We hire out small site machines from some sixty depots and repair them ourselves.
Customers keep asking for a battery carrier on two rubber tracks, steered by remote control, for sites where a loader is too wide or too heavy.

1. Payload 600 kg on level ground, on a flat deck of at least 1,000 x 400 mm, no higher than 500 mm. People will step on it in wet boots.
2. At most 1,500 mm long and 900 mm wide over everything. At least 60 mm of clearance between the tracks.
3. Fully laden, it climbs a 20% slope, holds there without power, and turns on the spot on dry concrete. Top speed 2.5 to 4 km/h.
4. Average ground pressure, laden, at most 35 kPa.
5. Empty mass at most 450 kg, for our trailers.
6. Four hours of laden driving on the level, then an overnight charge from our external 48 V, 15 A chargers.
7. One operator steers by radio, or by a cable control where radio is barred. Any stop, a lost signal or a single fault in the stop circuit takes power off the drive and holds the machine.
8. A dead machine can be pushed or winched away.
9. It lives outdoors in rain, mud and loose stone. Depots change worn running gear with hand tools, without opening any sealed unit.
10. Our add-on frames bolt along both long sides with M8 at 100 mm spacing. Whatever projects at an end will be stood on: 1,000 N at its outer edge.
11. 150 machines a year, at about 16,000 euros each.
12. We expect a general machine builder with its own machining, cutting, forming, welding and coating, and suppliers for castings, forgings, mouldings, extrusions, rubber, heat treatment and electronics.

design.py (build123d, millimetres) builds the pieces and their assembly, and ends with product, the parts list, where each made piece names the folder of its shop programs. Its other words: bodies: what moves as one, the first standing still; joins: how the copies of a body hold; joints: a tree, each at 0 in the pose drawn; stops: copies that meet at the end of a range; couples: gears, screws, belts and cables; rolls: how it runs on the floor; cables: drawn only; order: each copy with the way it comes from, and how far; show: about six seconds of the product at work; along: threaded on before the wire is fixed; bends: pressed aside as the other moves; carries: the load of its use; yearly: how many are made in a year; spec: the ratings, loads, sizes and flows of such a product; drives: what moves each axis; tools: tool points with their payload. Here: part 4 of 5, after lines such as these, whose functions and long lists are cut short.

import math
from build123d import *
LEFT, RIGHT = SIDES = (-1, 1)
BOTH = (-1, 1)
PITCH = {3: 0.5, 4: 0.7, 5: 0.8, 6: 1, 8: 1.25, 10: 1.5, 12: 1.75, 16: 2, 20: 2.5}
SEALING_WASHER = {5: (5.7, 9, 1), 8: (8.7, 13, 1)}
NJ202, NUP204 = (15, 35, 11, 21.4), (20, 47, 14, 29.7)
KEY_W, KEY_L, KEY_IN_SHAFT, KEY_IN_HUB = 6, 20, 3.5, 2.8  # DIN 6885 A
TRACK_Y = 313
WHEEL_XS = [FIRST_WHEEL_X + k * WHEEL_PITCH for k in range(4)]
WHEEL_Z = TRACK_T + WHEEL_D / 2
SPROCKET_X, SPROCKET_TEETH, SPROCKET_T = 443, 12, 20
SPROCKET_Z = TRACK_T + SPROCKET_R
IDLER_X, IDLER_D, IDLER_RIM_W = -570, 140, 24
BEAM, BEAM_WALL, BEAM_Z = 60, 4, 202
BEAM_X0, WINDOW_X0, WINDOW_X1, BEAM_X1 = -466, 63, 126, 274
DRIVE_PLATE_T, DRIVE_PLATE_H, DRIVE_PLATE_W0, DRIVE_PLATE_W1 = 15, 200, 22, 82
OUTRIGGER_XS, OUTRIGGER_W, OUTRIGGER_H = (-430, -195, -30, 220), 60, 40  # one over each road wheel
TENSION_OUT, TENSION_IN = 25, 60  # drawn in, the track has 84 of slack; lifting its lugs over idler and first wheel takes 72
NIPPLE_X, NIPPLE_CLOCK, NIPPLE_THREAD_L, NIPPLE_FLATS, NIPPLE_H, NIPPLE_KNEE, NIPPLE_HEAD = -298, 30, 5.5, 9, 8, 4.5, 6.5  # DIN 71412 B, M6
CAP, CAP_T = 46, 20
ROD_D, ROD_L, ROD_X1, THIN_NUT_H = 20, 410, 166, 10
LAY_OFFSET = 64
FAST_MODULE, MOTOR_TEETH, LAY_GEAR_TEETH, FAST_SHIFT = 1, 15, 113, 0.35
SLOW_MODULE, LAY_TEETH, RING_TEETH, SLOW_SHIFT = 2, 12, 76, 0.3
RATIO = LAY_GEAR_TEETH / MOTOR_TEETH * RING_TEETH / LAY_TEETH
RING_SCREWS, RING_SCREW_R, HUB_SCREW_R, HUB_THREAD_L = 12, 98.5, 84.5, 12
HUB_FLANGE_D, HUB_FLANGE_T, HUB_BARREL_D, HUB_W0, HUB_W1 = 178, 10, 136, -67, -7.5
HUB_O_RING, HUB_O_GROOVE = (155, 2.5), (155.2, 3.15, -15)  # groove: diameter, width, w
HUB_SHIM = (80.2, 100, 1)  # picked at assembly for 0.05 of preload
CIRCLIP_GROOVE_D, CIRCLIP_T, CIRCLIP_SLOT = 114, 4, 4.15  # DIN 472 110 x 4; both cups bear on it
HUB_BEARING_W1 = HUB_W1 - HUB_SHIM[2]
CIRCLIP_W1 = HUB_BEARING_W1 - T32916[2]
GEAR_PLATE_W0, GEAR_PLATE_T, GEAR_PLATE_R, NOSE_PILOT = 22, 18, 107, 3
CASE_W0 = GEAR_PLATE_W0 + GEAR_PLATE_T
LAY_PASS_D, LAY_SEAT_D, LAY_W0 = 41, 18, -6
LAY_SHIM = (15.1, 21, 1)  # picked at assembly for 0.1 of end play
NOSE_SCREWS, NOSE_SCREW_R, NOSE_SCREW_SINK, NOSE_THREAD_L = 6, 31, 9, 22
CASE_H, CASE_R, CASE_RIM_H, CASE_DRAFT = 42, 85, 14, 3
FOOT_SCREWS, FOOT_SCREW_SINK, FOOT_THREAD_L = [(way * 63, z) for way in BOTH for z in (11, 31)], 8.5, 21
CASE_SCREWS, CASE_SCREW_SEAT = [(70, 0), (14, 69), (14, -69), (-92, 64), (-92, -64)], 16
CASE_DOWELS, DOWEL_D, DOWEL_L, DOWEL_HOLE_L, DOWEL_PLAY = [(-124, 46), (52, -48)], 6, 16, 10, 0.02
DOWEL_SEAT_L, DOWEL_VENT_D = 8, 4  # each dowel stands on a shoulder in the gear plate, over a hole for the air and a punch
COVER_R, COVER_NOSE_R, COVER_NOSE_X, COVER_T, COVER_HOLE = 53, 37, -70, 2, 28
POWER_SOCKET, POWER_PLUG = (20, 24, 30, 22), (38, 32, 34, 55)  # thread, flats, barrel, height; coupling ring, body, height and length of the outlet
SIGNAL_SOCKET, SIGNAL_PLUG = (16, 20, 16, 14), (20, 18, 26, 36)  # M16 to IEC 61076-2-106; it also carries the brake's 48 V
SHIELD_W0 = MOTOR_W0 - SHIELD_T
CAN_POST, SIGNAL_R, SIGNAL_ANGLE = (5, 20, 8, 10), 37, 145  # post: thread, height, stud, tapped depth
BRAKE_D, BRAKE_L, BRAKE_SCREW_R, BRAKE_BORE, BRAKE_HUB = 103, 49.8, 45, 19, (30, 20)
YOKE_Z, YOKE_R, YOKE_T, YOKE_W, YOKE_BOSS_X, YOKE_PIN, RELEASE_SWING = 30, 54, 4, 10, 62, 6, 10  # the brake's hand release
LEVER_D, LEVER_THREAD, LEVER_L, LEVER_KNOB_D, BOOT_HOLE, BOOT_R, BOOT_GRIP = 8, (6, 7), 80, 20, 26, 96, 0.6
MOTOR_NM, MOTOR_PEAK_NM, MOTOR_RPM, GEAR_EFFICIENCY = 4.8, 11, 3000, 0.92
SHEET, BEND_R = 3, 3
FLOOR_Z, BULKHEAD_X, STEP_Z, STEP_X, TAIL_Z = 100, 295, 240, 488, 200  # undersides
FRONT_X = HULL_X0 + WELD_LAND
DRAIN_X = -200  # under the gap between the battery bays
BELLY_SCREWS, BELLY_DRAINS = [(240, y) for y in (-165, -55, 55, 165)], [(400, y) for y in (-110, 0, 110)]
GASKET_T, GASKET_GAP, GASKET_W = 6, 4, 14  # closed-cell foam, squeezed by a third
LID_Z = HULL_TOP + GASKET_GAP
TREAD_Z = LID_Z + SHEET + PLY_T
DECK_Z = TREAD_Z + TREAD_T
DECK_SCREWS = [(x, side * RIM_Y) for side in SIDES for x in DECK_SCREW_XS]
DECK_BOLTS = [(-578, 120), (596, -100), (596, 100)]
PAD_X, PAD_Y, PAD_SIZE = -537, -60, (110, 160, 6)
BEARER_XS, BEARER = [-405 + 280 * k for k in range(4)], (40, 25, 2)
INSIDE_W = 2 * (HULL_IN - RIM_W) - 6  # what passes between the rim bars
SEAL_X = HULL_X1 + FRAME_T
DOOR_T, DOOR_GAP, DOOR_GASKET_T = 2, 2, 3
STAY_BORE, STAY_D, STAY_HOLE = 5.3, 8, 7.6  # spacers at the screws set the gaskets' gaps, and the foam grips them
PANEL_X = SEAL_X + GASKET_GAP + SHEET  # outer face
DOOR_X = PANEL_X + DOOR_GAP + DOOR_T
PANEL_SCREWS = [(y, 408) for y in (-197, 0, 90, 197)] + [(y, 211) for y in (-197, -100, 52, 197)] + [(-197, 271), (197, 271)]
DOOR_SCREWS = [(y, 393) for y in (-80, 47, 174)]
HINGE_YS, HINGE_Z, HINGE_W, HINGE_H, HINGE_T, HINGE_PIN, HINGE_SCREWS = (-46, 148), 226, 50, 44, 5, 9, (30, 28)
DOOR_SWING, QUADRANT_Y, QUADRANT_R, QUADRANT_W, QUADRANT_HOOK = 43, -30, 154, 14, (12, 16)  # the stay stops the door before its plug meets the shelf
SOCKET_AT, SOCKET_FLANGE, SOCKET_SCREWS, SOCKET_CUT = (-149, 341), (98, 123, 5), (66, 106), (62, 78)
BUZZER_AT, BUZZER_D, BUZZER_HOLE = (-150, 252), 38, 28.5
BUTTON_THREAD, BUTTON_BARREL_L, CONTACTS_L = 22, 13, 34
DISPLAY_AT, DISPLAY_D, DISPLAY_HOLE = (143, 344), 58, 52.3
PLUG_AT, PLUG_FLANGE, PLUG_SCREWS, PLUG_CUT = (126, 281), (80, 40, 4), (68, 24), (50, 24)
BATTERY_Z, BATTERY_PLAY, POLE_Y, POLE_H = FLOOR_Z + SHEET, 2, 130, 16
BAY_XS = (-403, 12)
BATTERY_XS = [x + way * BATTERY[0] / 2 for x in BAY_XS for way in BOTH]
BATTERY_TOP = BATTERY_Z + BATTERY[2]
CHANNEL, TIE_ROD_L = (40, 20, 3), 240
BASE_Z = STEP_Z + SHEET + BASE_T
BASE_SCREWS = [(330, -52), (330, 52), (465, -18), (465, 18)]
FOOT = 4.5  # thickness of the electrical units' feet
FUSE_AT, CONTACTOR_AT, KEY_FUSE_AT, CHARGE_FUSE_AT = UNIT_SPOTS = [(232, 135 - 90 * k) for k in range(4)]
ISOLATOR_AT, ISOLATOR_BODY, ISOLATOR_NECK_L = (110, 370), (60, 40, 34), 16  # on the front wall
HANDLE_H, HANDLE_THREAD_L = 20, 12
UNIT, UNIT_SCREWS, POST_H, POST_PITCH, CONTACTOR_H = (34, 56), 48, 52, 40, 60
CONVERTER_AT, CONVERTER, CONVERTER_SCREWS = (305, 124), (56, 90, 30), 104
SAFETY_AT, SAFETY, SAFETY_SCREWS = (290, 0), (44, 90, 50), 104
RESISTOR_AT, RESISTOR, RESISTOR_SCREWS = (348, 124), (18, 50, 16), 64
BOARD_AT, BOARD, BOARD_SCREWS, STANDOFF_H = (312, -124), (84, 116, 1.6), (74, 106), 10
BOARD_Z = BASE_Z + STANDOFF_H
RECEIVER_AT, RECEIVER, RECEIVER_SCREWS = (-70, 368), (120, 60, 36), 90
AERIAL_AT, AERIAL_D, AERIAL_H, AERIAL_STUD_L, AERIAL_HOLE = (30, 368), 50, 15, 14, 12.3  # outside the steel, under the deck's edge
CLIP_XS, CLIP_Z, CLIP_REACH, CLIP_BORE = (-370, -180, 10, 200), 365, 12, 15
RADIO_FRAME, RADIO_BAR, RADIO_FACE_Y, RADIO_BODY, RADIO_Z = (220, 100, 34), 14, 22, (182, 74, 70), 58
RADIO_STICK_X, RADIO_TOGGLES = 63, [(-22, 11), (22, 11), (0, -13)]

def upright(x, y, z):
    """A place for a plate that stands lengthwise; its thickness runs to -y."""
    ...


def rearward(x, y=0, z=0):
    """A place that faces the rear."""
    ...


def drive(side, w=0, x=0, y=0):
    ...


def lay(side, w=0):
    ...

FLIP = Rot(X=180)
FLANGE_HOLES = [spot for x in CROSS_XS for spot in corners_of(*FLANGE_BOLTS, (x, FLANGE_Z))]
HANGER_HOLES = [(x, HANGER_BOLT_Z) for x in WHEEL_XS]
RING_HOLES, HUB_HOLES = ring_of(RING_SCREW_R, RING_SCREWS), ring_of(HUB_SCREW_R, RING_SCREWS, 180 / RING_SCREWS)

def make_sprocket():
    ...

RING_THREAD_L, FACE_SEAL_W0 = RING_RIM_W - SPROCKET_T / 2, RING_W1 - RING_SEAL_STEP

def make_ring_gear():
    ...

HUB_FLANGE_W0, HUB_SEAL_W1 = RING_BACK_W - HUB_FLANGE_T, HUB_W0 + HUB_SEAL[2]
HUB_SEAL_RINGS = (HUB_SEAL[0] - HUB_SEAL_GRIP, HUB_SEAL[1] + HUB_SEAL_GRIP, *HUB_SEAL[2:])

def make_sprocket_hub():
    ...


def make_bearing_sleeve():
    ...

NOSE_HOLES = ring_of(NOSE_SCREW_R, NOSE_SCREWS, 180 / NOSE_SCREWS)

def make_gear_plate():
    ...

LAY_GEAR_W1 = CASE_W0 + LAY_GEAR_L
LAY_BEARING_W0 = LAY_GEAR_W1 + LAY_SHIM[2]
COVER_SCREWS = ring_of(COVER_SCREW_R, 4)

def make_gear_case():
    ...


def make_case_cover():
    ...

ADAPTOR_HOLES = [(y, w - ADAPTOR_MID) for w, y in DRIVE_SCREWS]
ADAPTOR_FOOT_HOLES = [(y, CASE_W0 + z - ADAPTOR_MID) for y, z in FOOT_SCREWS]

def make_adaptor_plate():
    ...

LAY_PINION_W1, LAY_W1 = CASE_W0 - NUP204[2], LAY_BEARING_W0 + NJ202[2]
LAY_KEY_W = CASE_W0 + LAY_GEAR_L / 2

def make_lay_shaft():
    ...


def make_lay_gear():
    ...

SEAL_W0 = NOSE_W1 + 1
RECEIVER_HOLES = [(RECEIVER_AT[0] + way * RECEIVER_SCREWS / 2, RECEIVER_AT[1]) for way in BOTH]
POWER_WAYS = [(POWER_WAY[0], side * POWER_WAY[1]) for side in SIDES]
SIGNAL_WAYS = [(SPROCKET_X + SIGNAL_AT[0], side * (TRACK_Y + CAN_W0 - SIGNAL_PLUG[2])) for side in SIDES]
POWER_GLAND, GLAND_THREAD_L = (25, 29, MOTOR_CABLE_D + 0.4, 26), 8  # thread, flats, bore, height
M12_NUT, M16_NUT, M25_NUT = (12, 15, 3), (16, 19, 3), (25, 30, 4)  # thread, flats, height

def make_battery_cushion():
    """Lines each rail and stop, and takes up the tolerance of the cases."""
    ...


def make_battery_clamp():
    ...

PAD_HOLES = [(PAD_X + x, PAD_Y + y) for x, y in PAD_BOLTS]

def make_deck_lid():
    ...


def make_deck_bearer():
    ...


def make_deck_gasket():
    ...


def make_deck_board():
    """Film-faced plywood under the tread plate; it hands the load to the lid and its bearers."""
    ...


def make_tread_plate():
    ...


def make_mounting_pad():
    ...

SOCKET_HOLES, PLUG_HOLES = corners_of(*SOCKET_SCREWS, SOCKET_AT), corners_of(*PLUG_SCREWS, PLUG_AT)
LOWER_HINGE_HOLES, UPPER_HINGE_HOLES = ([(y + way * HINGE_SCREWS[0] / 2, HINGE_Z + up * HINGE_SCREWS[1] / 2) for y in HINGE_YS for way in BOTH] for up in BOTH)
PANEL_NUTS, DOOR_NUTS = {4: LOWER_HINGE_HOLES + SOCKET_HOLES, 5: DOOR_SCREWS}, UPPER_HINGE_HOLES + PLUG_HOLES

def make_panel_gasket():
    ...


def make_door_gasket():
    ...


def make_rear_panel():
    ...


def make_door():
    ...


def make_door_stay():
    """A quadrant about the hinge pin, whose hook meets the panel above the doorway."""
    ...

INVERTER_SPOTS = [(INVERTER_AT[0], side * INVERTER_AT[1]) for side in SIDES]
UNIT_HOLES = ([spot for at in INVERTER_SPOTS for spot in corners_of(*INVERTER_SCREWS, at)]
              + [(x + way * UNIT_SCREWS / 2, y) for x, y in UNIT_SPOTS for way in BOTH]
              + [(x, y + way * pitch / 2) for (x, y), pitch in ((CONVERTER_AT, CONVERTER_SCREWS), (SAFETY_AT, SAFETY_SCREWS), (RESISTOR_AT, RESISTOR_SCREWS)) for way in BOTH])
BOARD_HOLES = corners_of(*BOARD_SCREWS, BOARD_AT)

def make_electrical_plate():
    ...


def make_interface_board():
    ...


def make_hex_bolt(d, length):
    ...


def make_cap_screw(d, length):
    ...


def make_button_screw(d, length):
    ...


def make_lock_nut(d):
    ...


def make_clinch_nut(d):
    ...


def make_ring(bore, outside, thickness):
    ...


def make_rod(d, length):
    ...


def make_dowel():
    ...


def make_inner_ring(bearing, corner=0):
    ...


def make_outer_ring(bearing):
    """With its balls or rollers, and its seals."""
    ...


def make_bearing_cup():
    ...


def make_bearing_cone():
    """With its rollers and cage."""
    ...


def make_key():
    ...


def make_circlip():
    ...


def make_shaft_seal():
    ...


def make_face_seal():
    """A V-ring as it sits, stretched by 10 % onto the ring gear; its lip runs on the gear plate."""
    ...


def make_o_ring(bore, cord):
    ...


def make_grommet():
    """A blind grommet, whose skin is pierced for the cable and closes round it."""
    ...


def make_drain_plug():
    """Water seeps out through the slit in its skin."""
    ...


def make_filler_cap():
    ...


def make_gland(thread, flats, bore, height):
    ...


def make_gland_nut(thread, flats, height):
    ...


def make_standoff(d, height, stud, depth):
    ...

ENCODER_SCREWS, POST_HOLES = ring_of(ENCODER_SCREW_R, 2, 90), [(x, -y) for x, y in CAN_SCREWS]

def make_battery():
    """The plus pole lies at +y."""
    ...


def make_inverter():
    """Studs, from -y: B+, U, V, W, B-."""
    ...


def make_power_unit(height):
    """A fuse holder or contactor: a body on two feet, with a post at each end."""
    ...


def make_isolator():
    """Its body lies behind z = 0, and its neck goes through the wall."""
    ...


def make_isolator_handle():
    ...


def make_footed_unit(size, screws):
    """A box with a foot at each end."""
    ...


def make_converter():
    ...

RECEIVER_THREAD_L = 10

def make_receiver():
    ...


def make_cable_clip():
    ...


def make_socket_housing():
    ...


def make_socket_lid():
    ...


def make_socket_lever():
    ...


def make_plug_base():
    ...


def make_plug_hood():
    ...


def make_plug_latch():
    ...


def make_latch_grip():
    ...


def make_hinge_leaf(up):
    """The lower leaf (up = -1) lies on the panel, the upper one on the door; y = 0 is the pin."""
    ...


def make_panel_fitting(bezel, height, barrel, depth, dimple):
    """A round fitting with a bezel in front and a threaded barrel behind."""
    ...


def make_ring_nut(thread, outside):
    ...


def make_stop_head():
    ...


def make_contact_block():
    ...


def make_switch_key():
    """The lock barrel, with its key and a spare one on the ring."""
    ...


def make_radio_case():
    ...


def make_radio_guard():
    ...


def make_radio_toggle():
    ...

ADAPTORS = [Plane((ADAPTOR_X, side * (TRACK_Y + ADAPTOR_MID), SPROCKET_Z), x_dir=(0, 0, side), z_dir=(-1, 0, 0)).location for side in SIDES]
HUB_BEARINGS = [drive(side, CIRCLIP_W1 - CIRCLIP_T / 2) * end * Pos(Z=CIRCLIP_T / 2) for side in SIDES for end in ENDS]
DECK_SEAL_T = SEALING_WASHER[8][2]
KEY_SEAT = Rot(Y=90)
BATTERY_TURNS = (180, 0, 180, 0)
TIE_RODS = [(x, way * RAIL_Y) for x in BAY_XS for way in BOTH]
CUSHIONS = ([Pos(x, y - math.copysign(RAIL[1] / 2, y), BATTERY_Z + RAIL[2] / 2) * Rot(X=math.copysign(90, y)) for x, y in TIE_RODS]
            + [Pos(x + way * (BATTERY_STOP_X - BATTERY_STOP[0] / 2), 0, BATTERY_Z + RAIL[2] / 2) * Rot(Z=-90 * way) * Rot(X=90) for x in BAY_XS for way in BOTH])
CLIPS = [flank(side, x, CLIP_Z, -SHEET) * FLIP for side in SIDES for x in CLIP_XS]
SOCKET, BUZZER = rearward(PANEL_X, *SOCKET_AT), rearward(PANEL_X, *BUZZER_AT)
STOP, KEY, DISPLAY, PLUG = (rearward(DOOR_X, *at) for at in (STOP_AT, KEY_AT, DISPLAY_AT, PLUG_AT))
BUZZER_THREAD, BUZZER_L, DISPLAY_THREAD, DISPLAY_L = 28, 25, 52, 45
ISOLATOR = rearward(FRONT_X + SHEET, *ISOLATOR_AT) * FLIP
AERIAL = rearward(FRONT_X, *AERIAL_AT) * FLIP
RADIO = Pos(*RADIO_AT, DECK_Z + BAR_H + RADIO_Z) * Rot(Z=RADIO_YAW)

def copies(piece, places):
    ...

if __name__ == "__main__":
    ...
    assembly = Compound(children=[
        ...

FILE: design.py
        *copies(make_sprocket_hub(), [drive(side) for side in SIDES]),  # Sprocket hub
        *copies(make_bearing_cup(), HUB_BEARINGS),  # Hub bearing outer ring
        *copies(make_bearing_cone(), HUB_BEARINGS),  # Hub bearing inner ring
        *copies(make_circlip(), [drive(side, CIRCLIP_W1 - CIRCLIP_T) for side in SIDES]),  # Hub circlip
        *copies(make_outer_ring(HUB_SEAL_RINGS), [drive(side, HUB_W0) for side in SIDES]),  # Hub seal case

        *copies(make_inner_ring(HUB_SEAL_RINGS), [drive(side, HUB_W0) for side in SIDES]),  # Hub seal sleeve
        *copies(make_o_ring(*HUB_O_RING), [drive(side, HUB_O_GROOVE[2] + HUB_O_GROOVE[1] / 2) for side in SIDES]),  # Hub O-ring
        *copies(make_cap_screw(5, 20), [drive(side, HUB_FLANGE_W0, x, y) * FLIP for side in SIDES for x, y in HUB_HOLES]),  # Hub screw
        *copies(make_sprocket(), [drive(side, -SPROCKET_T / 2) * Rot(Z=turn) for side in SIDES for turn in (0, 180)]),  # Sprocket
        *copies(make_ring_gear(), [drive(side) for side in SIDES]),  # Ring gear
        *copies(make_cap_screw(8, 30), [drive(side, -SPROCKET_T / 2, x, y) * FLIP for side in SIDES for x, y in RING_HOLES]),  # Sprocket screw
        *copies(make_face_seal(), [drive(side, FACE_SEAL_W0) for side in SIDES]),  # Face seal
        *copies(make_ring(*HUB_SHIM), [drive(side, HUB_BEARING_W1) for side in SIDES]),  # Hub shim
        *copies(make_bearing_sleeve(), [drive(side, HUB_W1) for side in SIDES]),  # Bearing sleeve
        *copies(make_gear_plate(), [drive(side, GEAR_PLATE_W0) for side in SIDES]),  # Gear plate
        *copies(make_shaft_seal(), [drive(side, SEAL_W0) for side in SIDES]),  # Shaft seal
        *copies(make_cap_screw(8, 25), [drive(side, CASE_W0 - NOSE_SCREW_SINK, x, y) for side in SIDES for x, y in NOSE_HOLES]),  # Nose screw
        *copies(make_lay_shaft(), [lay(side) for side in SIDES]),  # Lay shaft
        *copies(make_outer_ring(NUP204), [lay(side, LAY_PINION_W1) for side in SIDES]),  # Pinion bearing outer ring
        *copies(make_inner_ring(NUP204), [lay(side, LAY_PINION_W1) for side in SIDES]),  # Pinion bearing inner ring
        *copies(make_key(), [lay(side, LAY_KEY_W) * KEY_SEAT * Pos(Z=LAY_SEAT_D / 2 - KEY_IN_SHAFT) for side in SIDES]),  # Lay key
        *copies(make_lay_gear(), [lay(side, CASE_W0) for side in SIDES]),  # Lay gear
        *copies(make_ring(*LAY_SHIM), [lay(side, LAY_GEAR_W1) for side in SIDES]),  # Lay shim
        *copies(make_outer_ring(NJ202), [lay(side, LAY_BEARING_W0) for side in SIDES]),  # Lay bearing outer ring
        *copies(make_inner_ring(NJ202), [lay(side, LAY_BEARING_W0) for side in SIDES]),  # Lay bearing inner ring
        *copies(make_dowel(), [drive(side, CASE_W0 - DOWEL_SEAT_L, x, y) for side in SIDES for x, y in CASE_DOWELS]),  # Case dowel
        *copies(make_gear_case(), [drive(side, CASE_W0) for side in SIDES]),  # Gear case
        *copies(make_cap_screw(8, 30), [drive(side, CASE_W0 + CASE_SCREW_SEAT, x, y) for side in SIDES for x, y in CASE_SCREWS]),  # Case screw
        *copies(make_case_cover(), [drive(side, CASE_W0 + CASE_H) for side in SIDES]),  # Case cover
        *copies(make_filler_cap(), [drive(side, CASE_W0 + CASE_H) for side in SIDES]),  # Filler cap
        *copies(make_button_screw(4, 10), [drive(side, CASE_W0 + CASE_H + COVER_T, x, y) for side in SIDES for x, y in COVER_SCREWS]),  # Case cover screw
        *copies(make_adaptor_plate(), ADAPTORS),  # Adaptor plate
        *copies(make_cap_screw(8, 25), [adaptor * Pos(x, y, -FOOT_SCREW_SINK) for adaptor in ADAPTORS for x, y in ADAPTOR_FOOT_HOLES]),  # Foot screw
        *copies(make_cap_screw(10, 30), [adaptor * Pos(x, y, -DRIVE_PLATE_T) * FLIP for adaptor in ADAPTORS for x, y in ADAPTOR_HOLES]),  # Drive screw

        *copies(make_gland(*POWER_GLAND), [Pos(x, y, STEP_Z) * FLIP for x, y in POWER_WAYS]),  # Phase gland
        *copies(make_gland_nut(*M25_NUT), [Pos(x, y, STEP_Z + SHEET) for x, y in POWER_WAYS]),  # Phase gland nut
        *copies(make_grommet(), [Pos(x, y, STEP_Z + SHEET) for x, y in SIGNAL_WAYS]),  # Signal grommet
        Pos(DRAIN_X, 0, FLOOR_Z) * FLIP * make_drain_plug(),  # Drain plug-1
        Pos(Z=STEP_Z + SHEET) * make_electrical_plate(),  # Electrical plate-1
        *copies(make_button_screw(6, 10), [Pos(x, y, STEP_Z) * FLIP for x, y in BASE_SCREWS]),  # Plate screw
        *copies(make_inverter(), [Pos(x, y, BASE_Z) for x, y in INVERTER_SPOTS]),  # Inverter
        Pos(*FUSE_AT, BASE_Z) * make_power_unit(44),  # Main fuse-1
        Pos(*CONTACTOR_AT, BASE_Z) * make_power_unit(CONTACTOR_H),  # Contactor-1
        Pos(*KEY_FUSE_AT, BASE_Z) * make_power_unit(40),  # Key fuse-1
        Pos(*CHARGE_FUSE_AT, BASE_Z) * make_power_unit(40),  # Charge fuse-1
        Pos(*CONVERTER_AT, BASE_Z) * make_converter(),  # Converter-1
        Pos(*SAFETY_AT, BASE_Z) * make_footed_unit(SAFETY, SAFETY_SCREWS),  # Safety relay-1
        Pos(*RESISTOR_AT, BASE_Z) * make_footed_unit(RESISTOR, RESISTOR_SCREWS),  # Precharge resistor-1
        *copies(make_button_screw(5, 10), [Pos(x, y, BASE_Z + FOOT) for x, y in UNIT_HOLES]),  # Unit screw
        *copies(make_standoff(3, STANDOFF_H, 5, 7), [Pos(x, y, BASE_Z) for x, y in BOARD_HOLES]),  # Standoff
        Pos(*BOARD_AT, BOARD_Z) * make_interface_board(),  # Interface board-1
        *copies(make_cap_screw(3, 6), [Pos(x, y, BOARD_Z + BOARD[2]) for x, y in BOARD_HOLES]),  # Board screw
        *copies(make_battery_cushion(), CUSHIONS),  # Battery cushion
        *copies(make_battery(), [Pos(x, 0, BATTERY_Z) * Rot(Z=turn) for x, turn in zip(BATTERY_XS, BATTERY_TURNS)]),  # Battery
        *copies(make_rod(8, TIE_ROD_L), [Pos(x, y, BATTERY_Z + TIE_ROD_L) for x, y in TIE_RODS]),  # Tie rod
        *copies(make_battery_clamp(), [Pos(x, 0, BATTERY_TOP) * Rot(Z=90) for x in BAY_XS]),  # Battery clamp
        *copies(make_lock_nut(8), [Pos(x, y, BATTERY_TOP + CHANNEL[2]) for x, y in TIE_RODS]),  # Tie rod nut
        rearward(FRONT_X + SHEET, *RECEIVER_AT) * make_receiver(),  # Receiver-1
        *copies(make_button_screw(5, 10), [rearward(FRONT_X, y, z) * FLIP for y, z in RECEIVER_HOLES]),  # Receiver screw
        AERIAL * make_panel_fitting(AERIAL_D, AERIAL_H, M12_NUT[0], AERIAL_STUD_L, 30),  # Aerial-1
        AERIAL * Pos(Z=-SHEET) * FLIP * make_gland_nut(*M12_NUT),  # Aerial nut-1
        ISOLATOR * make_isolator(),  # Isolator-1
        ISOLATOR * make_isolator_handle(),  # Isolator handle-1
        ISOLATOR * Pos(Z=ISOLATOR_NECK_L + HANDLE_H) * make_button_screw(4, 30),  # Handle screw-1
        ISOLATOR * Pos(Z=SHEET) * FLIP * make_ring_nut(BUTTON_THREAD, 29),  # Isolator nut-1
        *copies(make_cable_clip(), CLIPS),  # Cable clip

        rearward(PANEL_X - SHEET - GASKET_T) * make_panel_gasket(),  # Panel gasket-1
        *copies(make_ring(STAY_BORE, STAY_D, GASKET_GAP), [rearward(SEAL_X, y, z) for y, z in PANEL_SCREWS]),  # Panel spacer
        rearward(PANEL_X - SHEET) * make_rear_panel(),  # Rear panel-1
        *copies(make_button_screw(5, 12), [rearward(PANEL_X, y, z) for y, z in PANEL_SCREWS]),  # Panel screw
        *copies(make_clinch_nut(4), [rearward(x, y, z) * FLIP for x, spots in ((PANEL_X - SHEET, PANEL_NUTS[4]), (DOOR_X - DOOR_T, DOOR_NUTS)) for y, z in spots]),  # Clinch nut
        *copies(make_clinch_nut(5), [rearward(PANEL_X - SHEET, y, z) * FLIP for y, z in DOOR_SCREWS]),  # Door nut
        rearward(PANEL_X) * make_door_gasket(),  # Door gasket-1
        *copies(make_ring(STAY_BORE, STAY_D, DOOR_GAP), [rearward(PANEL_X, y, z) for y, z in DOOR_SCREWS]),  # Door spacer
        rearward(DOOR_X - DOOR_T) * make_door(),  # Door-1
        upright(PANEL_X + HINGE_PIN, QUADRANT_Y, HINGE_Z) * make_door_stay(),  # Door stay-1
        *copies(make_button_screw(5, 10), [rearward(DOOR_X, y, z) for y, z in DOOR_SCREWS]),  # Door screw
        *copies(make_hinge_leaf(-1), [rearward(PANEL_X, y, HINGE_Z) for y in HINGE_YS]),  # Hinge lower leaf
        *copies(make_hinge_leaf(1), [rearward(PANEL_X, y, HINGE_Z) for y in HINGE_YS]),  # Hinge upper leaf
        *copies(make_button_screw(4, 10), [rearward(x + HINGE_T, y, z) for x, spots in ((PANEL_X, LOWER_HINGE_HOLES), (DOOR_X, UPPER_HINGE_HOLES)) for y, z in spots]),  # Hinge screw
        SOCKET * make_socket_housing(),  # Charging socket-1
        SOCKET * make_socket_lid(),  # Socket lid-1
        SOCKET * make_socket_lever(),  # Socket lever-1
        *copies(make_button_screw(4, 10), [rearward(PANEL_X + SOCKET_FLANGE[2], y, z) for y, z in SOCKET_HOLES]),  # Socket screw
        BUZZER * make_panel_fitting(BUZZER_D, 3, BUZZER_THREAD, BUZZER_L, 5),  # Buzzer-1
        BUZZER * Pos(Z=-SHEET) * make_ring_nut(BUZZER_THREAD, 36),  # Buzzer nut-1
        DISPLAY * make_panel_fitting(DISPLAY_D, 6, DISPLAY_THREAD, DISPLAY_L, 46),  # Display-1
        DISPLAY * Pos(Z=-DOOR_T) * make_ring_nut(DISPLAY_THREAD, 62),  # Display nut-1
        STOP * make_panel_fitting(32, 20, BUTTON_THREAD, BUTTON_BARREL_L, 18.2),  # Stop button-1
        STOP * make_stop_head(),  # Stop mushroom-1
        KEY * make_panel_fitting(29, 9, BUTTON_THREAD, BUTTON_BARREL_L, 19),  # Key switch-1
        KEY * make_switch_key(),  # Switch key-1
        STOP * Pos(Z=-DOOR_T) * make_ring_nut(BUTTON_THREAD, 29),  # Stop nut-1
        STOP * Pos(Z=-BUTTON_BARREL_L) * make_contact_block(),  # Stop contacts-1
        KEY * Pos(Z=-DOOR_T) * make_ring_nut(BUTTON_THREAD, 29),  # Key nut-1
        KEY * Pos(Z=-BUTTON_BARREL_L) * make_contact_block(),  # Key contacts-1
        PLUG * make_plug_base(),  # Pendant socket-1
        PLUG * make_plug_hood(),  # Pendant plug-1
        PLUG * make_plug_latch(),  # Pendant latch-1
        PLUG * make_latch_grip(),  # Latch grip-1
        *copies(make_button_screw(4, 8), [rearward(DOOR_X + PLUG_FLANGE[2], y, z) for y, z in PLUG_HOLES]),  # Pendant screw

        Pos(Z=LID_Z - GASKET_T) * make_deck_gasket(),  # Deck gasket-1
        Pos(Z=LID_Z) * make_deck_lid(),  # Deck lid-1
        *copies(make_deck_bearer(), [upright(x, INSIDE_W / 2, LID_Z - BEARER[1] / 2) for x in BEARER_XS]),  # Deck bearer
        Pos(Z=LID_Z + SHEET) * make_deck_board(),  # Deck board-1
        Pos(Z=TREAD_Z) * make_tread_plate(),  # Tread plate-1
        Pos(PAD_X, PAD_Y, DECK_Z) * make_mounting_pad(),  # Mounting pad-1
        *copies(make_ring(*SEALING_WASHER[8]), [Pos(x, y, LID_Z + SHEET) for x, y in DECK_SCREWS]
                + [Pos(x, y, DECK_Z + PAD_SIZE[2] * ((x, y) in PAD_HOLES)) for x, y in DECK_BOLTS + PAD_HOLES]),  # Deck washer
        *copies(make_hex_bolt(8, 25), [Pos(x, y, DECK_Z + DECK_SEAL_T) for x, y in DECK_BOLTS]),  # Deck bolt
        *copies(make_hex_bolt(8, 30), [Pos(x, y, DECK_Z + PAD_SIZE[2] + DECK_SEAL_T) for x, y in PAD_HOLES]),  # Pad bolt
        *copies(make_lock_nut(8), [Pos(x, y, LID_Z) * FLIP for x, y in DECK_BOLTS + PAD_HOLES]),  # Deck nut
        *copies(make_hex_bolt(8, 16), [Pos(x, y, LID_Z + SHEET + DECK_SEAL_T) for x, y in DECK_SCREWS]),  # Deck screw
        RADIO * make_radio_case(),  # Transmitter-1
        RADIO * make_radio_guard(),  # Transmitter guard-1
        *copies(make_radio_toggle(), [RADIO * upright(x, RADIO_FACE_Y, z) for x, z in RADIO_TOGGLES]),  # Transmitter toggle
    ])


# ================================================================ pieces
STEEL, C45, GEAR_STEEL = "mild steel S235", "steel C45", "case-hardening steel 16MnCr5"
ALLOY, SHEET_ALLOY = "aluminium 6061-T6", "aluminium 5052-H32"
YELLOW, BLACK, GREY, ZINC = "#f2dc00 paint", "black paint", "#3c3e42 paint", "zinc steel"
MADE = {
    (STEEL, YELLOW): ["Hull floor", "Hull side", "Right hull side", "Rear frame", "Rim bar", "Cross tube", "Tube flange", "Battery rail", "Battery stop", "Deck lid", "Deck bearer",
                      "Rear panel", "Door", "Door stay", "Beam", "Beam stub", "Thrust plate", "Drive plate", "Bridge", "Outrigger", "Guard lug"],
    ("structural steel S355", YELLOW): ["Frame plate", "Roller axle"],
    (STEEL, ZINC): ["Shelf", "Shelf gusset", "Battery clamp"],
    (STEEL, GREY): ["Fork tube", "Fork cheek", "Fork cap"],
    (STEEL, BLACK): ["Roller housing"],
    (STEEL, "blackened steel"): ["Roller sleeve"],
    ("steel DC01", BLACK): ["Road wheel"],
    (C45, GREY): ["Idler"],
    ("wear steel 450 HB", BLACK): ["Sprocket"],
    (C45, "blackened steel"): ["Idler sleeve"],
    (GEAR_STEEL, "steel"): ["Rotor shaft", "Lay shaft", "Lay gear"],
    ("alloy steel 42CrMo4", "blackened steel"): ["Ring gear"],
    (ALLOY, "aluminium"): ["Adaptor plate", "Guard clamp", "Mounting pad", "Electrical plate", "Bearing sleeve"],
    (ALLOY, BLACK): ["Sprocket hub", "Motor housing", "End shield"],
    (ALLOY, "black anodised"): ["Gear plate"],
    ("acetal (POM)", "#3c3e42 plastic"): ["Idler guard"],
    ("aluminium A356", "#202022 paint"): ["Gear case"],
    (SHEET_ALLOY, "aluminium"): ["Tread plate"],
    (SHEET_ALLOY, "black anodised"): ["Rating plate"],
    (SHEET_ALLOY, BLACK): ["Belly guard"],
    ("aluminium 1050-H14", "black anodised"): ["Brake cover"],
    ("stainless steel 304", "stainless steel"): ["Case cover"],
    ("HDPE", "black plastic"): ["Skid"],
    ("foam", "black rubber"): ["Deck gasket", "Panel gasket", "Door gasket", "Battery cushion"],  # closed-cell EPDM, self-adhesive on one side
    ("plywood", BLACK): ["Deck board"],
    ("FR4", "green"): ["Interface board"],
}
# Screws in tapped holes get medium thread-locker, which also seals those that go through a wall; hexagon nuts have a nylon insert or a jam nut.
STANDARD = {
    "ISO4017 M8x16": ["Deck screw"], "ISO4017 M8x25": ["Deck bolt"], "ISO4017 M8x30": ["Pad bolt"], "ISO4017 M10x16": ["Shelf bolt"],
    "ISO4017 M12x20": ["Hanger bolt"], "ISO4017 M12x25": ["Frame bolt"], "ISO4017 M12x40": ["Stop screw"], "ISO4017 M16x25": ["Wheel bolt"], "ISO4017 M16x80": ["Idler bolt"],
    "ISO4762 M3x6": ["Board screw"], "ISO4762 M3x8": ["Encoder screw"], "ISO4762 M5x20": ["Hub screw"], "ISO4762 M5x30": ["Shield screw"], "ISO4762 M5x60": ["Brake screw"],
    "ISO4762 M6x20": ["Clamp screw"], "ISO4762 M6x30": ["Guard screw"], "ISO4762 M8x25": ["Nose screw", "Foot screw"], "ISO4762 M8x30": ["Case screw", "Sprocket screw"],
    "ISO4762 M10x30": ["Drive screw"], "ISO4026 M6x12": ["Stator screw"],
    "ISO10642 M4x20": ["Vent screw"], "ISO10642 M4x45": ["Fan screw"], "ISO10642 M5x16": ["Skid screw"], "ISO10642 M6x16": ["Belly screw"],
    "ISO7380 M3x5": ["Rating screw"], "ISO7380 M4x8": ["Pendant screw"], "ISO7380 M4x10": ["Case cover screw", "Hinge screw", "Socket screw"], "ISO7380 M4x30": ["Handle screw"],
    "ISO7380 M5x10": ["Door screw", "Unit screw", "Receiver screw", "Brake cover screw"], "ISO7380 M5x12": ["Panel screw"],
    "ISO7380 M6x10": ["Plate screw"], "ISO7380 M6x16": ["Gusset screw"], "CLINCH M4": ["Clinch nut"], "CLINCH M5": ["Door nut"], "CLINCH M6": ["Belly nut"],
    "ISO4032 M20": ["Adjusting nut"], "ISO4035 M20": ["Rod jam nut", "Adjuster lock nut"],
    "ISO10511 M4": ["Vent nut"], "ISO7040 M8": ["Deck nut", "Tie rod nut"], "ISO7040 M16": ["Idler nut"],
    "ISO7089 M6": ["Nipple washer"], "ISO7089 M12": ["Frame washer", "Hanger washer"], "ISO7089 M16": ["Idler washer"], "ISO2338 6x16": ["Case dowel"],
    "ROD M8x240": ["Tie rod"], "ROD M20x410": ["Tension rod"], "ORING 133x2.5": ["Cover O-ring"], "ORING 155x2.5": ["Hub O-ring"],
    **{f"BEARING {size}": [f"{name} bearing outer ring", f"{name} bearing inner ring"]  # all sealed, 2RS
       for name, size in (("Idler", 6205), ("Motor", 6004))},
}
BRIGHT_SCREWS = ["Panel screw", "Door screw", "Hinge screw", "Socket screw", "Pendant screw", "Receiver screw", "Case cover screw",
                 "Drive screw", "Stop screw", "Guard screw", "Clamp screw", "Skid screw", "Plate screw", "Brake cover screw", "Rating screw"]


def unit(name, material, finish, grams, **more):
    return {"bought": name, "material": material, "finish": finish, "grams": grams, **more}


def thread(male, d, pitch, z0, z1, at=(0, 0)):
    return {"male": male, "d": d, "pitch": pitch, "from": [*at, z0], "to": [*at, z1]}


MOTOR_KIT = "frameless brushless motor 115 x 50, 48 V 1500 W 3000 rpm, 4.8 N m, 11 N m peak, with keyway, Hall sensors and thermistor"
BRAKE = "spring-applied electromagnetic brake size 08, 10 N m, 48 V 25 W, with latching hand release and its switch"
ENCODER = "incremental kit encoder 44 mm, 10 mm bore, 5 V, 64 pulses"
ROLLER_BEARING = "sealed deep groove ball bearing 6006-2RS, 30 x 55 x 13"
HUB_BEARING = "tapered roller bearing 32916, 80 x 110 x 20"  # two, back to back
CASSETTE_SEAL = "steel-cased cassette hub seal 90 x 120 x 13, nbr lips, with its own running sleeve"
LAY_BEARING = "cylindrical roller bearing NJ 202, 15 x 35 x 11"
PINION_BEARING = "cylindrical roller bearing NUP 204, 20 x 47 x 14"
HINGE = "polyamide offset hinge 50 x 44"
GRILLE = "flush louvred filter grille 125 x 125, with its mat and inner frame"
POWER_CONNECTOR = "keyed power connector 3 poles 80 A, IP67: socket M20 x 1.5 and angled plug for 10 mm2"
SIGNAL_CONNECTOR = "keyed M16 connector 12 poles 60 V 3 A, IP67: panel socket M16 x 1.5 and angled plug"
CHARGING_SOCKET = "heavy-duty socket 6 poles 35 A, with spring lid and lever, IP65"
PENDANT_SOCKET = "heavy-duty socket 15 poles, with latch and bridging plug, IP65"
STOP_BUTTON = "emergency stop button 22 mm, twist release, 2 NC"
KEY_SWITCH = "key switch 22 mm, 2 positions, 2 NO, 60 V 10 A"
ISOLATOR_SWITCH = "battery isolator switch 48 V 250 A, with handle"
TRANSMITTER = "radio transmitter 868 MHz with two joysticks, guard and battery"
PARALLEL_KEY = "parallel key DIN6885 A 6 x 6 x 20, steel C45"
PLASTIC, LIGHT_GREY, RED = "black plastic", "#b9bbc0 plastic", "#d81e24 plastic"
UNITS = {
    "Track": unit("rubber track 180 x 72 x 38 with steel cords and cores", "rubber", "black rubber", 22000),
    "Grease nipple": unit("angled cone-head grease fitting, M6 x 1", ZINC, ZINC, 6, threads=[thread(True, 6, PITCH[6], 0, -NIPPLE_THREAD_L)]),
    "Wheel washer": unit("thick washer DIN7349 17 x 40 x 6", "steel", "blackened steel", 48),
    "Roller spacer": unit("shim ring DIN988 30 x 42 x 2", "steel", "steel", 11),
    "Idler spacer": unit("supporting ring DIN988 25 x 35 x 2", "steel", "steel", 7),
    "Lay shim": unit("shim ring DIN988 15 x 21 x 1", "steel", "steel", 1.3),
    "Lay key": unit(PARALLEL_KEY, "steel", "steel", 5),
    "Brake key": unit(PARALLEL_KEY, "steel", "steel", 5),
    "Roller bearing outer ring": unit(ROLLER_BEARING, "steel", "steel", 75),
    "Roller bearing inner ring": unit(ROLLER_BEARING, "steel", "steel", 42),
    "Hub bearing outer ring": unit(HUB_BEARING, "steel", "steel", 170),
    "Hub bearing inner ring": unit(HUB_BEARING, "steel", "steel", 380),
    "Hub shim": unit("shim ring DIN988 80 x 100 x 1", "steel", "steel", 22),
    "Hub seal case": unit(CASSETTE_SEAL, "steel", "black rubber", 120),
    "Hub seal sleeve": unit(CASSETTE_SEAL, "steel", "steel", 70),
    "Lay bearing outer ring": unit(LAY_BEARING, "steel", "steel", 32),
    "Lay bearing inner ring": unit(LAY_BEARING, "steel", "steel", 16),
    "Pinion bearing outer ring": unit(PINION_BEARING, "steel", "steel", 80),
    "Pinion bearing inner ring": unit(PINION_BEARING, "steel", "steel", 40),
    "Bearing spring": unit("wave spring washer for bearing 6004, 41.6 x 35 x 0.5, 75 N", "spring steel", "bright steel", 1.6, flexible=True),
    "Hub circlip": unit("bore circlip DIN 472 110 x 4, groove 114 x 4.15", "spring steel", "blackened spring steel", 65),
    "Face seal": unit("V-ring seal VL-170, free bore 153, nbr", "rubber NBR", "black rubber", 21),
    "Shaft seal": unit("rotary shaft seal 20 x 35 x 7, type AS, nbr", "rubber NBR", "black rubber", 6),
    "Stator": unit(MOTOR_KIT, "steel", "steel", 2250),
    "End winding": unit(MOTOR_KIT, "copper", "copper", 200),
    "Hall board": unit(MOTOR_KIT, "FR4", "green plastic", 20),
    "Magnet rotor": unit(MOTOR_KIT, "steel", "steel", 1150),
    "Brake body": unit(BRAKE, "steel", ZINC, 1350, threads=[thread(False, d, PITCH[d], BRAKE_L, BRAKE_L - depth, at)
                                                            for d, depth, spots in ((3, 8, ENCODER_SCREWS), (CAN_POST[0], CAN_POST[3], POST_HOLES)) for at in spots]),
    "Brake yoke": unit(BRAKE, "steel", ZINC, 60, threads=[{**thread(False, LEVER_THREAD[0], 1, 0, 0), "from": [YOKE_BOSS_X, 0, YOKE_Z], "to": [YOKE_R, 0, YOKE_Z]}]),
    "Release lever": unit(BRAKE, "steel", "blackened steel", 40, threads=[thread(True, LEVER_THREAD[0], 1, 0, -LEVER_THREAD[1])]),
    "Release boot": unit("rubber lever boot for a 26 mm hole and an 8 mm rod", "rubber", "black rubber", 8, flexible=True),
    "Cover post": unit("hexagon standoff M5 x 20, male-female", "brass", "brass", 9,
                       threads=[thread(True, 5, PITCH[5], 0, -CAN_POST[2]), thread(False, 5, PITCH[5], CAN_POST[1], CAN_POST[1] - CAN_POST[3])]),
    "Cover washer": unit("bonded seal M5, 5.7 x 9 x 1, nitrile", ZINC, ZINC, 0.3),
    "Deck washer": unit("bonded seal M8, 8.7 x 13 x 1, nitrile", ZINC, ZINC, 0.5),
    "Filler cap": unit("rubber blanking plug for a 20 mm bore, flat head, nbr", "rubber NBR", "#55565a plastic", 4),
    "Brake armature": unit(BRAKE, "steel", "steel", 320),
    "Brake disc": unit(BRAKE, "aluminium", "dark grey paint", 130),
    "Encoder case": unit(ENCODER, "PA6-GF30", PLASTIC, 20),
    "Encoder disc": unit(ENCODER, "aluminium", "aluminium", 6),
    "Power socket": unit(POWER_CONNECTOR, "brass", "nickel", 70, threads=[thread(True, POWER_SOCKET[0], 1.5, 0, -GLAND_THREAD_L)]),
    "Power plug": unit(POWER_CONNECTOR, "aluminium", PLASTIC, 130),
    "Signal socket": unit(SIGNAL_CONNECTOR, "brass", "nickel", 20, threads=[thread(True, SIGNAL_SOCKET[0], 1.5, 0, -GLAND_THREAD_L)]),
    "Signal plug": unit(SIGNAL_CONNECTOR, "PA6", PLASTIC, 25),
    "Gland nut": unit("gland lock nut M16 x 1.5", "brass", "nickel", 3, threads=[thread(False, M16_NUT[0], 1.5, 0, M16_NUT[2])]),
    "Phase gland": unit("cable gland M25 x 1.5, 11 to 17 mm", "PA6", PLASTIC, 16, threads=[thread(True, POWER_GLAND[0], 1.5, 0, -GLAND_THREAD_L)]),
    "Phase gland nut": unit("gland lock nut M25 x 1.5", "brass", "nickel", 9, threads=[thread(False, M25_NUT[0], 1.5, 0, M25_NUT[2])]),
    "Signal grommet": unit("rubber grommet, blind, for a 20 mm hole, 20 x 15, 3 mm panel", "rubber", "black rubber", 3, flexible=True),
    "Drain plug": unit("rubber drain grommet, slit, for a 20 mm hole, 20 x 15, 3 mm panel", "rubber", "black rubber", 3, flexible=True),
    "Panel spacer": unit("aluminium round spacer M5 x 4, plain, outside 8", "aluminium", "aluminium", 0.3),
    "Door spacer": unit("aluminium round spacer M5 x 2, plain, outside 8", "aluminium", "aluminium", 0.2),
    "Battery": unit("AGM battery 12 V 115 Ah, group 31, M8 terminals", "PP", "dark grey plastic", 33000),
    "Inverter": unit("brushless motor inverter 48 V 150 A, with CAN, safe torque off, brake and contactor outputs", "aluminium", PLASTIC, 900),
    "Main fuse": unit("fuse 150 A 58 V in its holder", "PA6", PLASTIC, 120),
    "Isolator": unit(ISOLATOR_SWITCH, "PA6", PLASTIC, 180,
                     threads=[thread(True, BUTTON_THREAD, 1, 0, ISOLATOR_NECK_L), thread(False, 4, PITCH[4], ISOLATOR_NECK_L, ISOLATOR_NECK_L - HANDLE_THREAD_L)]),
    "Isolator handle": unit(ISOLATOR_SWITCH, "PA6", RED, 15),
    "Isolator nut": unit(ISOLATOR_SWITCH, "PA6", PLASTIC, 2, threads=[thread(False, BUTTON_THREAD, 1, 0, -6)]),
    "Contactor": unit("main contactor 48 V 150 A, coil 12 V 8 W, with mirror contact", "PA6", PLASTIC, 380),
    "Safety relay": unit("safety relay 12 V 2 W, two channels with cross-fault detection, monitored start, 3 force-guided contacts 60 V 6 A", "PA6", "#e8c400 plastic", 230),
    "Precharge resistor": unit("aluminium-housed resistor 47 ohm 50 W", "aluminium", "aluminium", 35),
    "Key fuse": unit("fuse 10 A 58 V in its holder", "PA6", PLASTIC, 60),
    "Charge fuse": unit("fuse 25 A 58 V in its holder", "PA6", PLASTIC, 60),
    "Converter": unit("DC-DC converter 48 V to 12 V, 120 W", "aluminium", "aluminium", 280),
    "Receiver": unit("radio receiver 868 MHz, 12 V 3 W, with CAN, two monitored stop contacts and a start contact", "ABS", "grey plastic", 250,
                     threads=[thread(False, 5, PITCH[5], 0, RECEIVER_THREAD_L, (way * RECEIVER_SCREWS / 2, 0)) for way in BOTH]),
    "Aerial": unit("puck aerial 868 MHz, 50 x 15, M12 stud, IP67", "ABS", PLASTIC, 40, threads=[thread(True, M12_NUT[0], 1.5, 0, -AERIAL_STUD_L)]),
    "Aerial nut": unit("gland lock nut M12 x 1.5", "brass", "nickel", 2, threads=[thread(False, M12_NUT[0], 1.5, 0, 3)]),
    "Standoff": unit("hexagon standoff M3 x 10, male-female", "brass", "brass", 2, threads=[thread(True, 3, PITCH[3], 0, -5), thread(False, 3, PITCH[3], STANDOFF_H, STANDOFF_H - 7)]),
    "Cable clip": unit("self-adhesive cable clip 15 mm", "PA6", PLASTIC, 3),
    "Vent": unit(GRILLE, "ABS", PLASTIC, 35),
    "Vent mat": unit(GRILLE, "felt", PLASTIC, 3),
    "Vent frame": unit(GRILLE, "ABS", PLASTIC, 30),
    "Fan": unit("fan 120 x 25, 12 V 3 W", "PBT-GF30", PLASTIC, 130),
    "Hinge lower leaf": unit(HINGE, "PA6-GF30", PLASTIC, 10),
    "Hinge upper leaf": unit(HINGE, "PA6-GF30", PLASTIC, 8),
    "Charging socket": unit(CHARGING_SOCKET, "aluminium", LIGHT_GREY, 320),
    "Socket lid": unit(CHARGING_SOCKET, "PA6", LIGHT_GREY, 70),
    "Socket lever": unit(CHARGING_SOCKET, "PA6-GF30", PLASTIC, 50),
    "Pendant socket": unit(PENDANT_SOCKET, "aluminium", LIGHT_GREY, 90),
    "Pendant plug": unit(PENDANT_SOCKET, "aluminium", LIGHT_GREY, 110),
    "Pendant latch": unit(PENDANT_SOCKET, "steel", "#a08c50 paint", 20),
    "Latch grip": unit(PENDANT_SOCKET, "PA6-GF30", PLASTIC, 10),
    "Buzzer": unit("panel buzzer 12 V 0.3 W", "ABS", "#a8a8a8 plastic", 20, threads=[thread(True, BUZZER_THREAD, 1.5, 0, -BUZZER_L)]),
    "Buzzer nut": unit("ring nut M28 x 1.5", "PA6", PLASTIC, 3, threads=[thread(False, BUZZER_THREAD, 1.5, 0, -6)]),
    "Display": unit("round CAN display 52 mm, 12 V 1 W: charge, faults, hours", "ABS", PLASTIC, 90, threads=[thread(True, DISPLAY_THREAD, 1.5, 0, -DISPLAY_L)]),
    "Display nut": unit("ring nut M52 x 1.5", "PA6", PLASTIC, 6, threads=[thread(False, DISPLAY_THREAD, 1.5, 0, -6)]),
    "Stop button": unit(STOP_BUTTON, "PA6", PLASTIC, 25, threads=[thread(True, BUTTON_THREAD, 1, 0, -BUTTON_BARREL_L)]),
    "Stop mushroom": unit(STOP_BUTTON, "PA6", RED, 12),
    "Key switch": unit(KEY_SWITCH, "PA6", PLASTIC, 35, threads=[thread(True, BUTTON_THREAD, 1, 0, -BUTTON_BARREL_L)]),
    "Switch key": unit(KEY_SWITCH, "brass", PLASTIC, 20),
    "Stop nut": unit(STOP_BUTTON, "PA6", PLASTIC, 2, threads=[thread(False, BUTTON_THREAD, 1, 0, -6)]),
    "Stop contacts": unit(STOP_BUTTON, "PA6", PLASTIC, 22),
    "Key nut": unit(KEY_SWITCH, "PA6", PLASTIC, 2, threads=[thread(False, BUTTON_THREAD, 1, 0, -6)]),
    "Key contacts": unit(KEY_SWITCH, "PA6", PLASTIC, 22),
    "Transmitter": unit(TRANSMITTER, "PA6", "#2a2a2e plastic", 900),
    "Transmitter guard": unit(TRANSMITTER, "PA6", PLASTIC, 200),
    "Transmitter toggle": unit(TRANSMITTER, "brass", "chrome", 5),
}
PIECES = {
    **{name: {"folder": name.lower().replace(" ", "_"), "material": material, "finish": finish} for (material, finish), names in MADE.items() for name in names},
    **{name: {"bought": size} for size, names in STANDARD.items() for name in names},
    **UNITS,
}
for name in BRIGHT_SCREWS:
    PIECES[name]["finish"] = ZINC
PIECES["Fork cap"]["threads"] = [thread(False, ROD_D, PITCH[ROD_D], 0, CAP_T)]


# ================================================================ bodies, joints and order
def some(name, count, group=0):
    """The names of the group-th lot of that many copies."""
    return [f"{name}-{group * count + k + 1}" for k in range(count)]


def nth(k, *names):
    return [f"{name}-{k + 1}" for name in names]


def bearing(name, k):
    return nth(k, f"{name} bearing outer ring", f"{name} bearing inner ring")


UP, DOWN, FORE, AFT = (0, 0, 1), (0, 0, -1), (-1, 0, 0), (1, 0, 0)


def put(what, way, travel=60):
    return {"put": what, "from": list(way), "travel": travel}


def each_end(name, k, side, travel=60):
    """The outboard copy of a pair from outboard, then the inboard one from inboard."""
    return [put([copy], (0, way, 0), travel) for copy, way in zip(some(name, 2, k), (side, -side))]

def first(what):
    return {"put": what}


def group(name, *steps):
    return {"group": name, "steps": list(steps)}


def joined(how, copy, *others):
    return [[other, copy, how] for other in others]


def hinge(name, on, x, side, z):
    return {"name": name, "type": "hinge", "on": on, "moves": name, "at": [x, side * TRACK_Y, z], "axis": [0, -1, 0]}


NUT_TURN = 360 / PITCH[ROD_D]  # degrees a millimetre
BODIES, JOINS, JOINTS, STOPS, COUPLES, DRIVES, TRACK_UNITS = {"hull": ["Hull floor-1"]}, [], [], [], [], [], []
for n, (side, hand) in enumerate(zip(SIDES, ("left", "right"))):
    OUT, IN = (0, side, 0), (0, -side, 0)
    sprocket, layshaft, spindle, release, fork, idler, adjuster = (f"{hand} {name}" for name in ("sprocket", "lay shaft", "rotor", "brake release", "fork", "idler", "adjuster"))
    track, beam, frame, stub, thrust, bridge, fork_tube, housing = nth(n, "Track", "Beam", "Frame plate", "Beam stub", "Thrust plate", "Bridge", "Fork tube", "Motor housing")
    rollers = range(4 * n, 4 * n + 4)
    outer, inner = 2 * n, 2 * n + 1

    BODIES[sprocket] = (some("Sprocket", 2, n) + nth(n, "Sprocket hub", "Ring gear", "Hub circlip", "Hub O-ring", "Hub seal case", "Face seal")
                        + some("Sprocket screw", RING_SCREWS, n) + some("Hub screw", RING_SCREWS, n) + some("Hub bearing outer ring", 2, n))
    BODIES[release] = nth(n, "Brake yoke", "Release lever")
    BODIES[layshaft] = nth(n, "Lay shaft", "Lay gear", "Lay key", "Lay shim", "Pinion bearing inner ring", "Lay bearing inner ring")
    BODIES[spindle] = nth(n, "Rotor shaft", "Magnet rotor", "Brake key", "Brake disc", "Encoder disc") + some("Motor bearing inner ring", 2, n)
    BODIES[fork] = (nth(n, "Fork tube", "Fork cap", "Tension rod", "Rod jam nut", "Idler sleeve", "Idler bolt", "Idler nut")
                    + [copy for name in ("Fork cheek", "Idler bearing inner ring", "Idler spacer", "Idler washer") for copy in some(name, 2, n)])
    BODIES[idler] = nth(n, "Idler") + some("Idler bearing outer ring", 2, n)
    BODIES[adjuster] = nth(n, "Adjusting nut", "Adjuster lock nut")  # the lock nut is slackened first, and turned by itself
    JOINTS += [
        hinge(sprocket, "hull", SPROCKET_X, side, SPROCKET_Z), hinge(layshaft, "hull", SPROCKET_X - LAY_OFFSET, side, SPROCKET_Z), hinge(spindle, "hull", SPROCKET_X, side, SPROCKET_Z),
        {"name": fork, "type": "slide", "on": "hull", "moves": fork, "at": [BEAM_X0, side * TRACK_Y, BEAM_Z], "axis": [1, 0, 0], "range": [-TENSION_OUT, TENSION_IN],
         "after": {adjuster: -TENSION_IN * NUT_TURN}, "holds_by": [f"Adjusting nut-{n + 1}", thrust]},
        {"name": adjuster, "type": "screw", "on": fork, "moves": adjuster, "at": [WINDOW_X1, side * TRACK_Y, BEAM_Z], "axis": [1, 0, 0], "pitch": PITCH[ROD_D],
         "range": [-TENSION_IN * NUT_TURN, TENSION_OUT * NUT_TURN], "after": {fork: -TENSION_OUT}},
        hinge(idler, fork, IDLER_X, side, BEAM_Z),
        {"name": release, "type": "hinge", "on": "hull", "moves": release, "at": [SPROCKET_X, side * (TRACK_Y + SHIELD_W0 - YOKE_Z), SPROCKET_Z], "axis": [0, 0, -side],
         "range": [0, RELEASE_SWING], "holds_by": nth(n, "Brake yoke", "Brake body")}]
    STOPS += [{"joint": release, "at": at, "between": nth(n, "Brake yoke", "Brake body")} for at in (0, RELEASE_SWING)]
    STOPS += [{"joint": fork, "at": at, "between": [fork_tube, f"Stop screw-{n + 1}"]} for at in (-TENSION_OUT, TENSION_IN)]
    COUPLES += [
        {"follows": layshaft, "drive": sprocket, "ratio": RING_TEETH / LAY_TEETH, "between": nth(n, "Lay shaft", "Ring gear")},
        {"follows": spindle, "drive": layshaft, "ratio": -LAY_GEAR_TEETH / MOTOR_TEETH, "between": nth(n, "Rotor shaft", "Lay gear")},
        {"follows": idler, "drive": sprocket, "between": nth(n, "Idler") + nth(outer, "Sprocket"), "belt": track}]
    for k, x in zip(rollers, WHEEL_XS):
        roller = f"{hand} road wheel {k % 4 + 1}"
        BODIES[roller] = nth(k, "Roller housing") + some("Road wheel", 2, k) + some("Roller bearing outer ring", 2, k)
        JOINTS.append(hinge(roller, "hull", x, side, WHEEL_Z))
        COUPLES.append({"follows": roller, "drive": sprocket, "between": nth(2 * k, "Road wheel") + nth(outer, "Sprocket"), "belt": track})
        JOINS += joined("weld", f"Roller housing-{k + 1}", *some("Road wheel", 2, k))
        JOINS += joined("press", f"Roller housing-{k + 1}", *some("Roller bearing outer ring", 2, k))
        TRACK_UNITS.append(group(roller, first(nth(k, "Roller housing")), *each_end("Road wheel", k, side),
                                 put(bearing("Roller", 2 * k + 1), IN), put(nth(k, "Roller sleeve"), OUT, 80), put(bearing("Roller", 2 * k), OUT)))
    DRIVES.append({"joint": sprocket, "by": nth(n, "Stator", "Magnet rotor"), "rated": round(MOTOR_NM * RATIO * GEAR_EFFICIENCY - 1), "peak": round(MOTOR_PEAK_NM * RATIO * GEAR_EFFICIENCY - 1),
                   "speed": round(6 * MOTOR_RPM / RATIO), "brake": True})

    # All welds are MAG fillets, made before the coat and the bearings.
    outriggers = some("Outrigger", len(OUTRIGGER_XS), n)
    JOINS += joined("weld", frame, *outriggers, *some("Roller axle", 4, n))
    JOINS += joined("weld", stub, thrust, bridge, f"Drive plate-{n + 1}", outriggers[-1])
    JOINS += joined("weld", beam, bridge, *outriggers[:-1], f"Guard lug-{n + 1}")
    JOINS += joined("weld", fork_tube, f"Fork cap-{n + 1}", *some("Fork cheek", 2, n))
    JOINS += joined("press", f"Idler-{n + 1}", *some("Idler bearing outer ring", 2, n))
    JOINS += joined("press", f"Sprocket hub-{n + 1}", f"Hub seal case-{n + 1}", *some("Hub bearing outer ring", 2, n))
    JOINS += joined("press", housing, *nth(n, "Stator", "Hub seal sleeve")) + joined("press", f"Gear case-{n + 1}", f"Filler cap-{n + 1}")
    JOINS += joined("press", f"Rotor shaft-{n + 1}", *some("Motor bearing inner ring", 2, n))
    JOINS += joined("press", f"Lay shaft-{n + 1}", *nth(n, "Pinion bearing inner ring", "Lay bearing inner ring"))
    JOINS += joined("press", f"Gear plate-{n + 1}", *nth(n, "Shaft seal", "Pinion bearing outer ring"), *some("Case dowel", 2, n))
    JOINS += joined("snap", f"Sprocket hub-{n + 1}", f"Hub circlip-{n + 1}")
    # Retaining compound holds magnets and encoder disc, and the outer rings that are pressed into aluminium.
    # The gears run in grease; the joints of case, plate and shield get flange sealant.
    JOINS += joined("glue", f"Rotor shaft-{n + 1}", *nth(n, "Magnet rotor", "Encoder disc"))

    TRACK_UNITS += [
        group(f"{hand} idler", first(nth(n, "Idler")), put(bearing("Idler", inner), IN), put(nth(n, "Idler sleeve"), OUT), put(bearing("Idler", outer), OUT), *each_end("Idler spacer", n, side)),
        group(f"{hand} fork", first([fork_tube]), put(some("Fork cheek", 2, n), FORE), put(nth(n, "Fork cap"), AFT), put(nth(n, "Tension rod"), AFT),
              put(nth(n, "Rod jam nut"), AFT, ROD_L), put(nth(n, "Adjuster lock nut"), AFT, 80), put(nth(n, "Adjusting nut"), AFT, 80),
              put([f"@{hand} idler"], FORE, 120), *each_end("Idler washer", n, side), put(nth(n, "Idler bolt"), IN, 100), put(nth(n, "Idler nut"), OUT)),
        group(f"{hand} rotor", first(nth(n, "Rotor shaft")), put(nth(n, "Magnet rotor"), IN, 180)),
        group(f"{hand} end shield", first(nth(n, "End shield")), put(nth(n, "Bearing spring"), OUT), put(bearing("Motor", inner), OUT), put(nth(n, "Cover O-ring"), IN)),
        group(f"{hand} brake cover", first(nth(n, "Brake cover")), put(nth(n, "Signal socket"), IN), put(nth(n, "Gland nut"), OUT, 100), put(nth(n, "Release boot"), AFT)),
        group(f"{hand} hub", first(nth(n, "Sprocket hub")), put(nth(n, "Hub circlip"), OUT), put(bearing("Hub", outer), OUT), put(bearing("Hub", inner), IN),
              put(nth(n, "Hub seal case", "Hub seal sleeve"), IN), put(nth(n, "Hub O-ring"), OUT), put(nth(n, "Ring gear"), OUT), put(some("Hub screw", RING_SCREWS, n), IN, 80),
              *[put([half], IN, 80) for half in some("Sprocket", 2, n)], put(some("Sprocket screw", RING_SCREWS, n), IN, 80), put(nth(n, "Face seal"), OUT)),
        group(f"{hand} gear plate", first(nth(n, "Gear plate")), put(nth(n, "Shaft seal"), OUT), put(bearing("Pinion", n), OUT), put(nth(n, "Lay shaft"), IN, 80),
              put(some("Case dowel", 2, n), OUT), put(nth(n, "Lay key"), AFT, 10)),
        group(f"{hand} drive", first([housing]), put(bearing("Motor", outer), OUT),
              put(nth(n, "Stator", "Hall board") + some("End winding", 2, n), IN, 120), put(nth(n, "Stator screw"), AFT, 20), put([f"@{hand} rotor"], IN, 250),
              put(nth(n, "Power socket"), FORE, 20),  # its phase cores are joined while the housing is open
              put([f"@{hand} end shield"], IN, 100), put(some("Shield screw", 4, n), IN),
              put(nth(n, "Brake key"), AFT, 10), put(nth(n, "Brake body", "Brake armature", "Brake disc", "Brake yoke"), IN, 80), put(some("Brake screw", 3, n), IN, 80),
              put(nth(n, "Encoder case", "Encoder disc"), IN), put(some("Encoder screw", 2, n), IN), put(some("Cover post", 3, n), IN), put([f"@{hand} brake cover"], IN, 100),
              put(some("Cover washer", 3, n), IN), put(some("Brake cover screw", 3, n), IN),
              put([f"@{hand} hub"], OUT, 140), put(nth(n, "Hub shim"), OUT, 80), put(nth(n, "Bearing sleeve"), OUT, 80), put([f"@{hand} gear plate"], OUT, 80), put(some("Nose screw", NOSE_SCREWS, n), OUT),
              put(nth(n, "Lay gear"), OUT), put(nth(n, "Lay shim"), OUT), put(bearing("Lay", n), OUT), put(nth(n, "Gear case"), OUT), put(some("Case screw", 5, n), OUT),
              put(nth(n, "Case cover"), OUT), put(some("Case cover screw", 4, n), OUT), put(nth(n, "Filler cap"), OUT), put(nth(n, "Adaptor plate"), FORE), put(some("Foot screw", 4, n), FORE)),
        group(f"{hand} track unit", first([frame]), put(some("Roller axle", 4, n), OUT), put(outriggers, OUT), put([beam], OUT), put([stub], OUT),
              put([thrust], UP, 80), put([bridge], UP), put(nth(n, "Drive plate"), AFT), put(nth(n, "Guard lug"), UP),
              *[put([f"@{hand} road wheel {k + 1}"], OUT, 160) for k in range(4)], *[put(some(name, 4, n), OUT, 30) for name in ("Roller spacer", "Wheel washer", "Wheel bolt")],
              put([f"@{hand} fork"], FORE, 660), put(nth(n, "Stop screw"), IN, 45), put(nth(n, "Nipple washer"), OUT), put(nth(n, "Grease nipple"), OUT),
              put(nth(n, "Idler guard"), UP), put(some("Guard clamp", 2, n), UP), put(some("Guard screw", 2, n) + some("Clamp screw", 2, n), UP),
              put(nth(n, "Skid"), UP), put(some("Skid screw", 2, n), UP),
              put([f"@{hand} drive"], AFT), put(some("Drive screw", 4, n), AFT, 32),
              {"put": [track], "in_place": "wound"}),  # the endless track is levered on from the side, with the fork drawn in
        put([f"@{hand} track unit"], OUT, 200),
        *[put(some(name, len(FLANGE_HOLES), n), IN) for name in ("Frame washer", "Frame bolt")],
        *[{"put": some(name, len(HANGER_HOLES), n), "path": [[0, -60 * side, 0], [-60, 0, 0], [0, 0, 320]]} for name in ("Hanger washer", "Hanger bolt")],
        put(nth(n, "Power plug"), FORE, 20), put(nth(n, "Signal plug"), IN, 12), put(nth(n, "Release lever"), AFT, 120)]

TO_LEFT, TO_RIGHT = (0, LEFT, 0), (0, RIGHT, 0)
WALLS, FLANGES = nth(0, "Hull side", "Right hull side"), some("Tube flange", 4)
JOINS += joined("weld", "Hull floor-1", "Rear frame-1", *WALLS, *some("Battery rail", 4), *some("Battery stop", 4)) + joined("press", "Hull floor-1", *some("Belly nut", len(BELLY_SCREWS)))
for n, wall in enumerate(WALLS):
    JOINS += joined("weld", wall, "Rear frame-1", f"Rim bar-{n + 1}", *FLANGES[n::2]) + joined("glue", wall, *some("Cable clip", len(CLIP_XS), n))
    JOINS += joined("weld", f"Cross tube-{n + 1}", *some("Tube flange", 2, n))
JOINS += joined("weld", "Door-1", "Door stay-1")
# Board, tread plate and pad are bedded in polyurethane sealant, so that no rain creeps between them to the bolt holes.
# It also coats the board's edge in each deck screw's pocket.
JOINS += joined("glue", "Deck board-1", "Deck lid-1", "Tread plate-1") + joined("glue", "Tread plate-1", "Mounting pad-1")
JOINS += joined("weld", "Shelf-1", *some("Shelf gusset", 2)) + joined("weld", "Deck lid-1", *some("Deck bearer", len(BEARER_XS)))
JOINS += joined("glue", "Deck lid-1", "Deck gasket-1") + joined("glue", "Rear panel-1", "Panel gasket-1", "Door gasket-1")
JOINS += [[cushion, bar, "glue"] for cushion, bar in zip(some("Battery cushion", 8), some("Battery rail", 4) + some("Battery stop", 4))]
JOINS += joined("press", "Rear panel-1", *some("Clinch nut", 8), *some("Door nut", len(DOOR_SCREWS))) + joined("press", "Door-1", *some("Clinch nut", 8, 1))
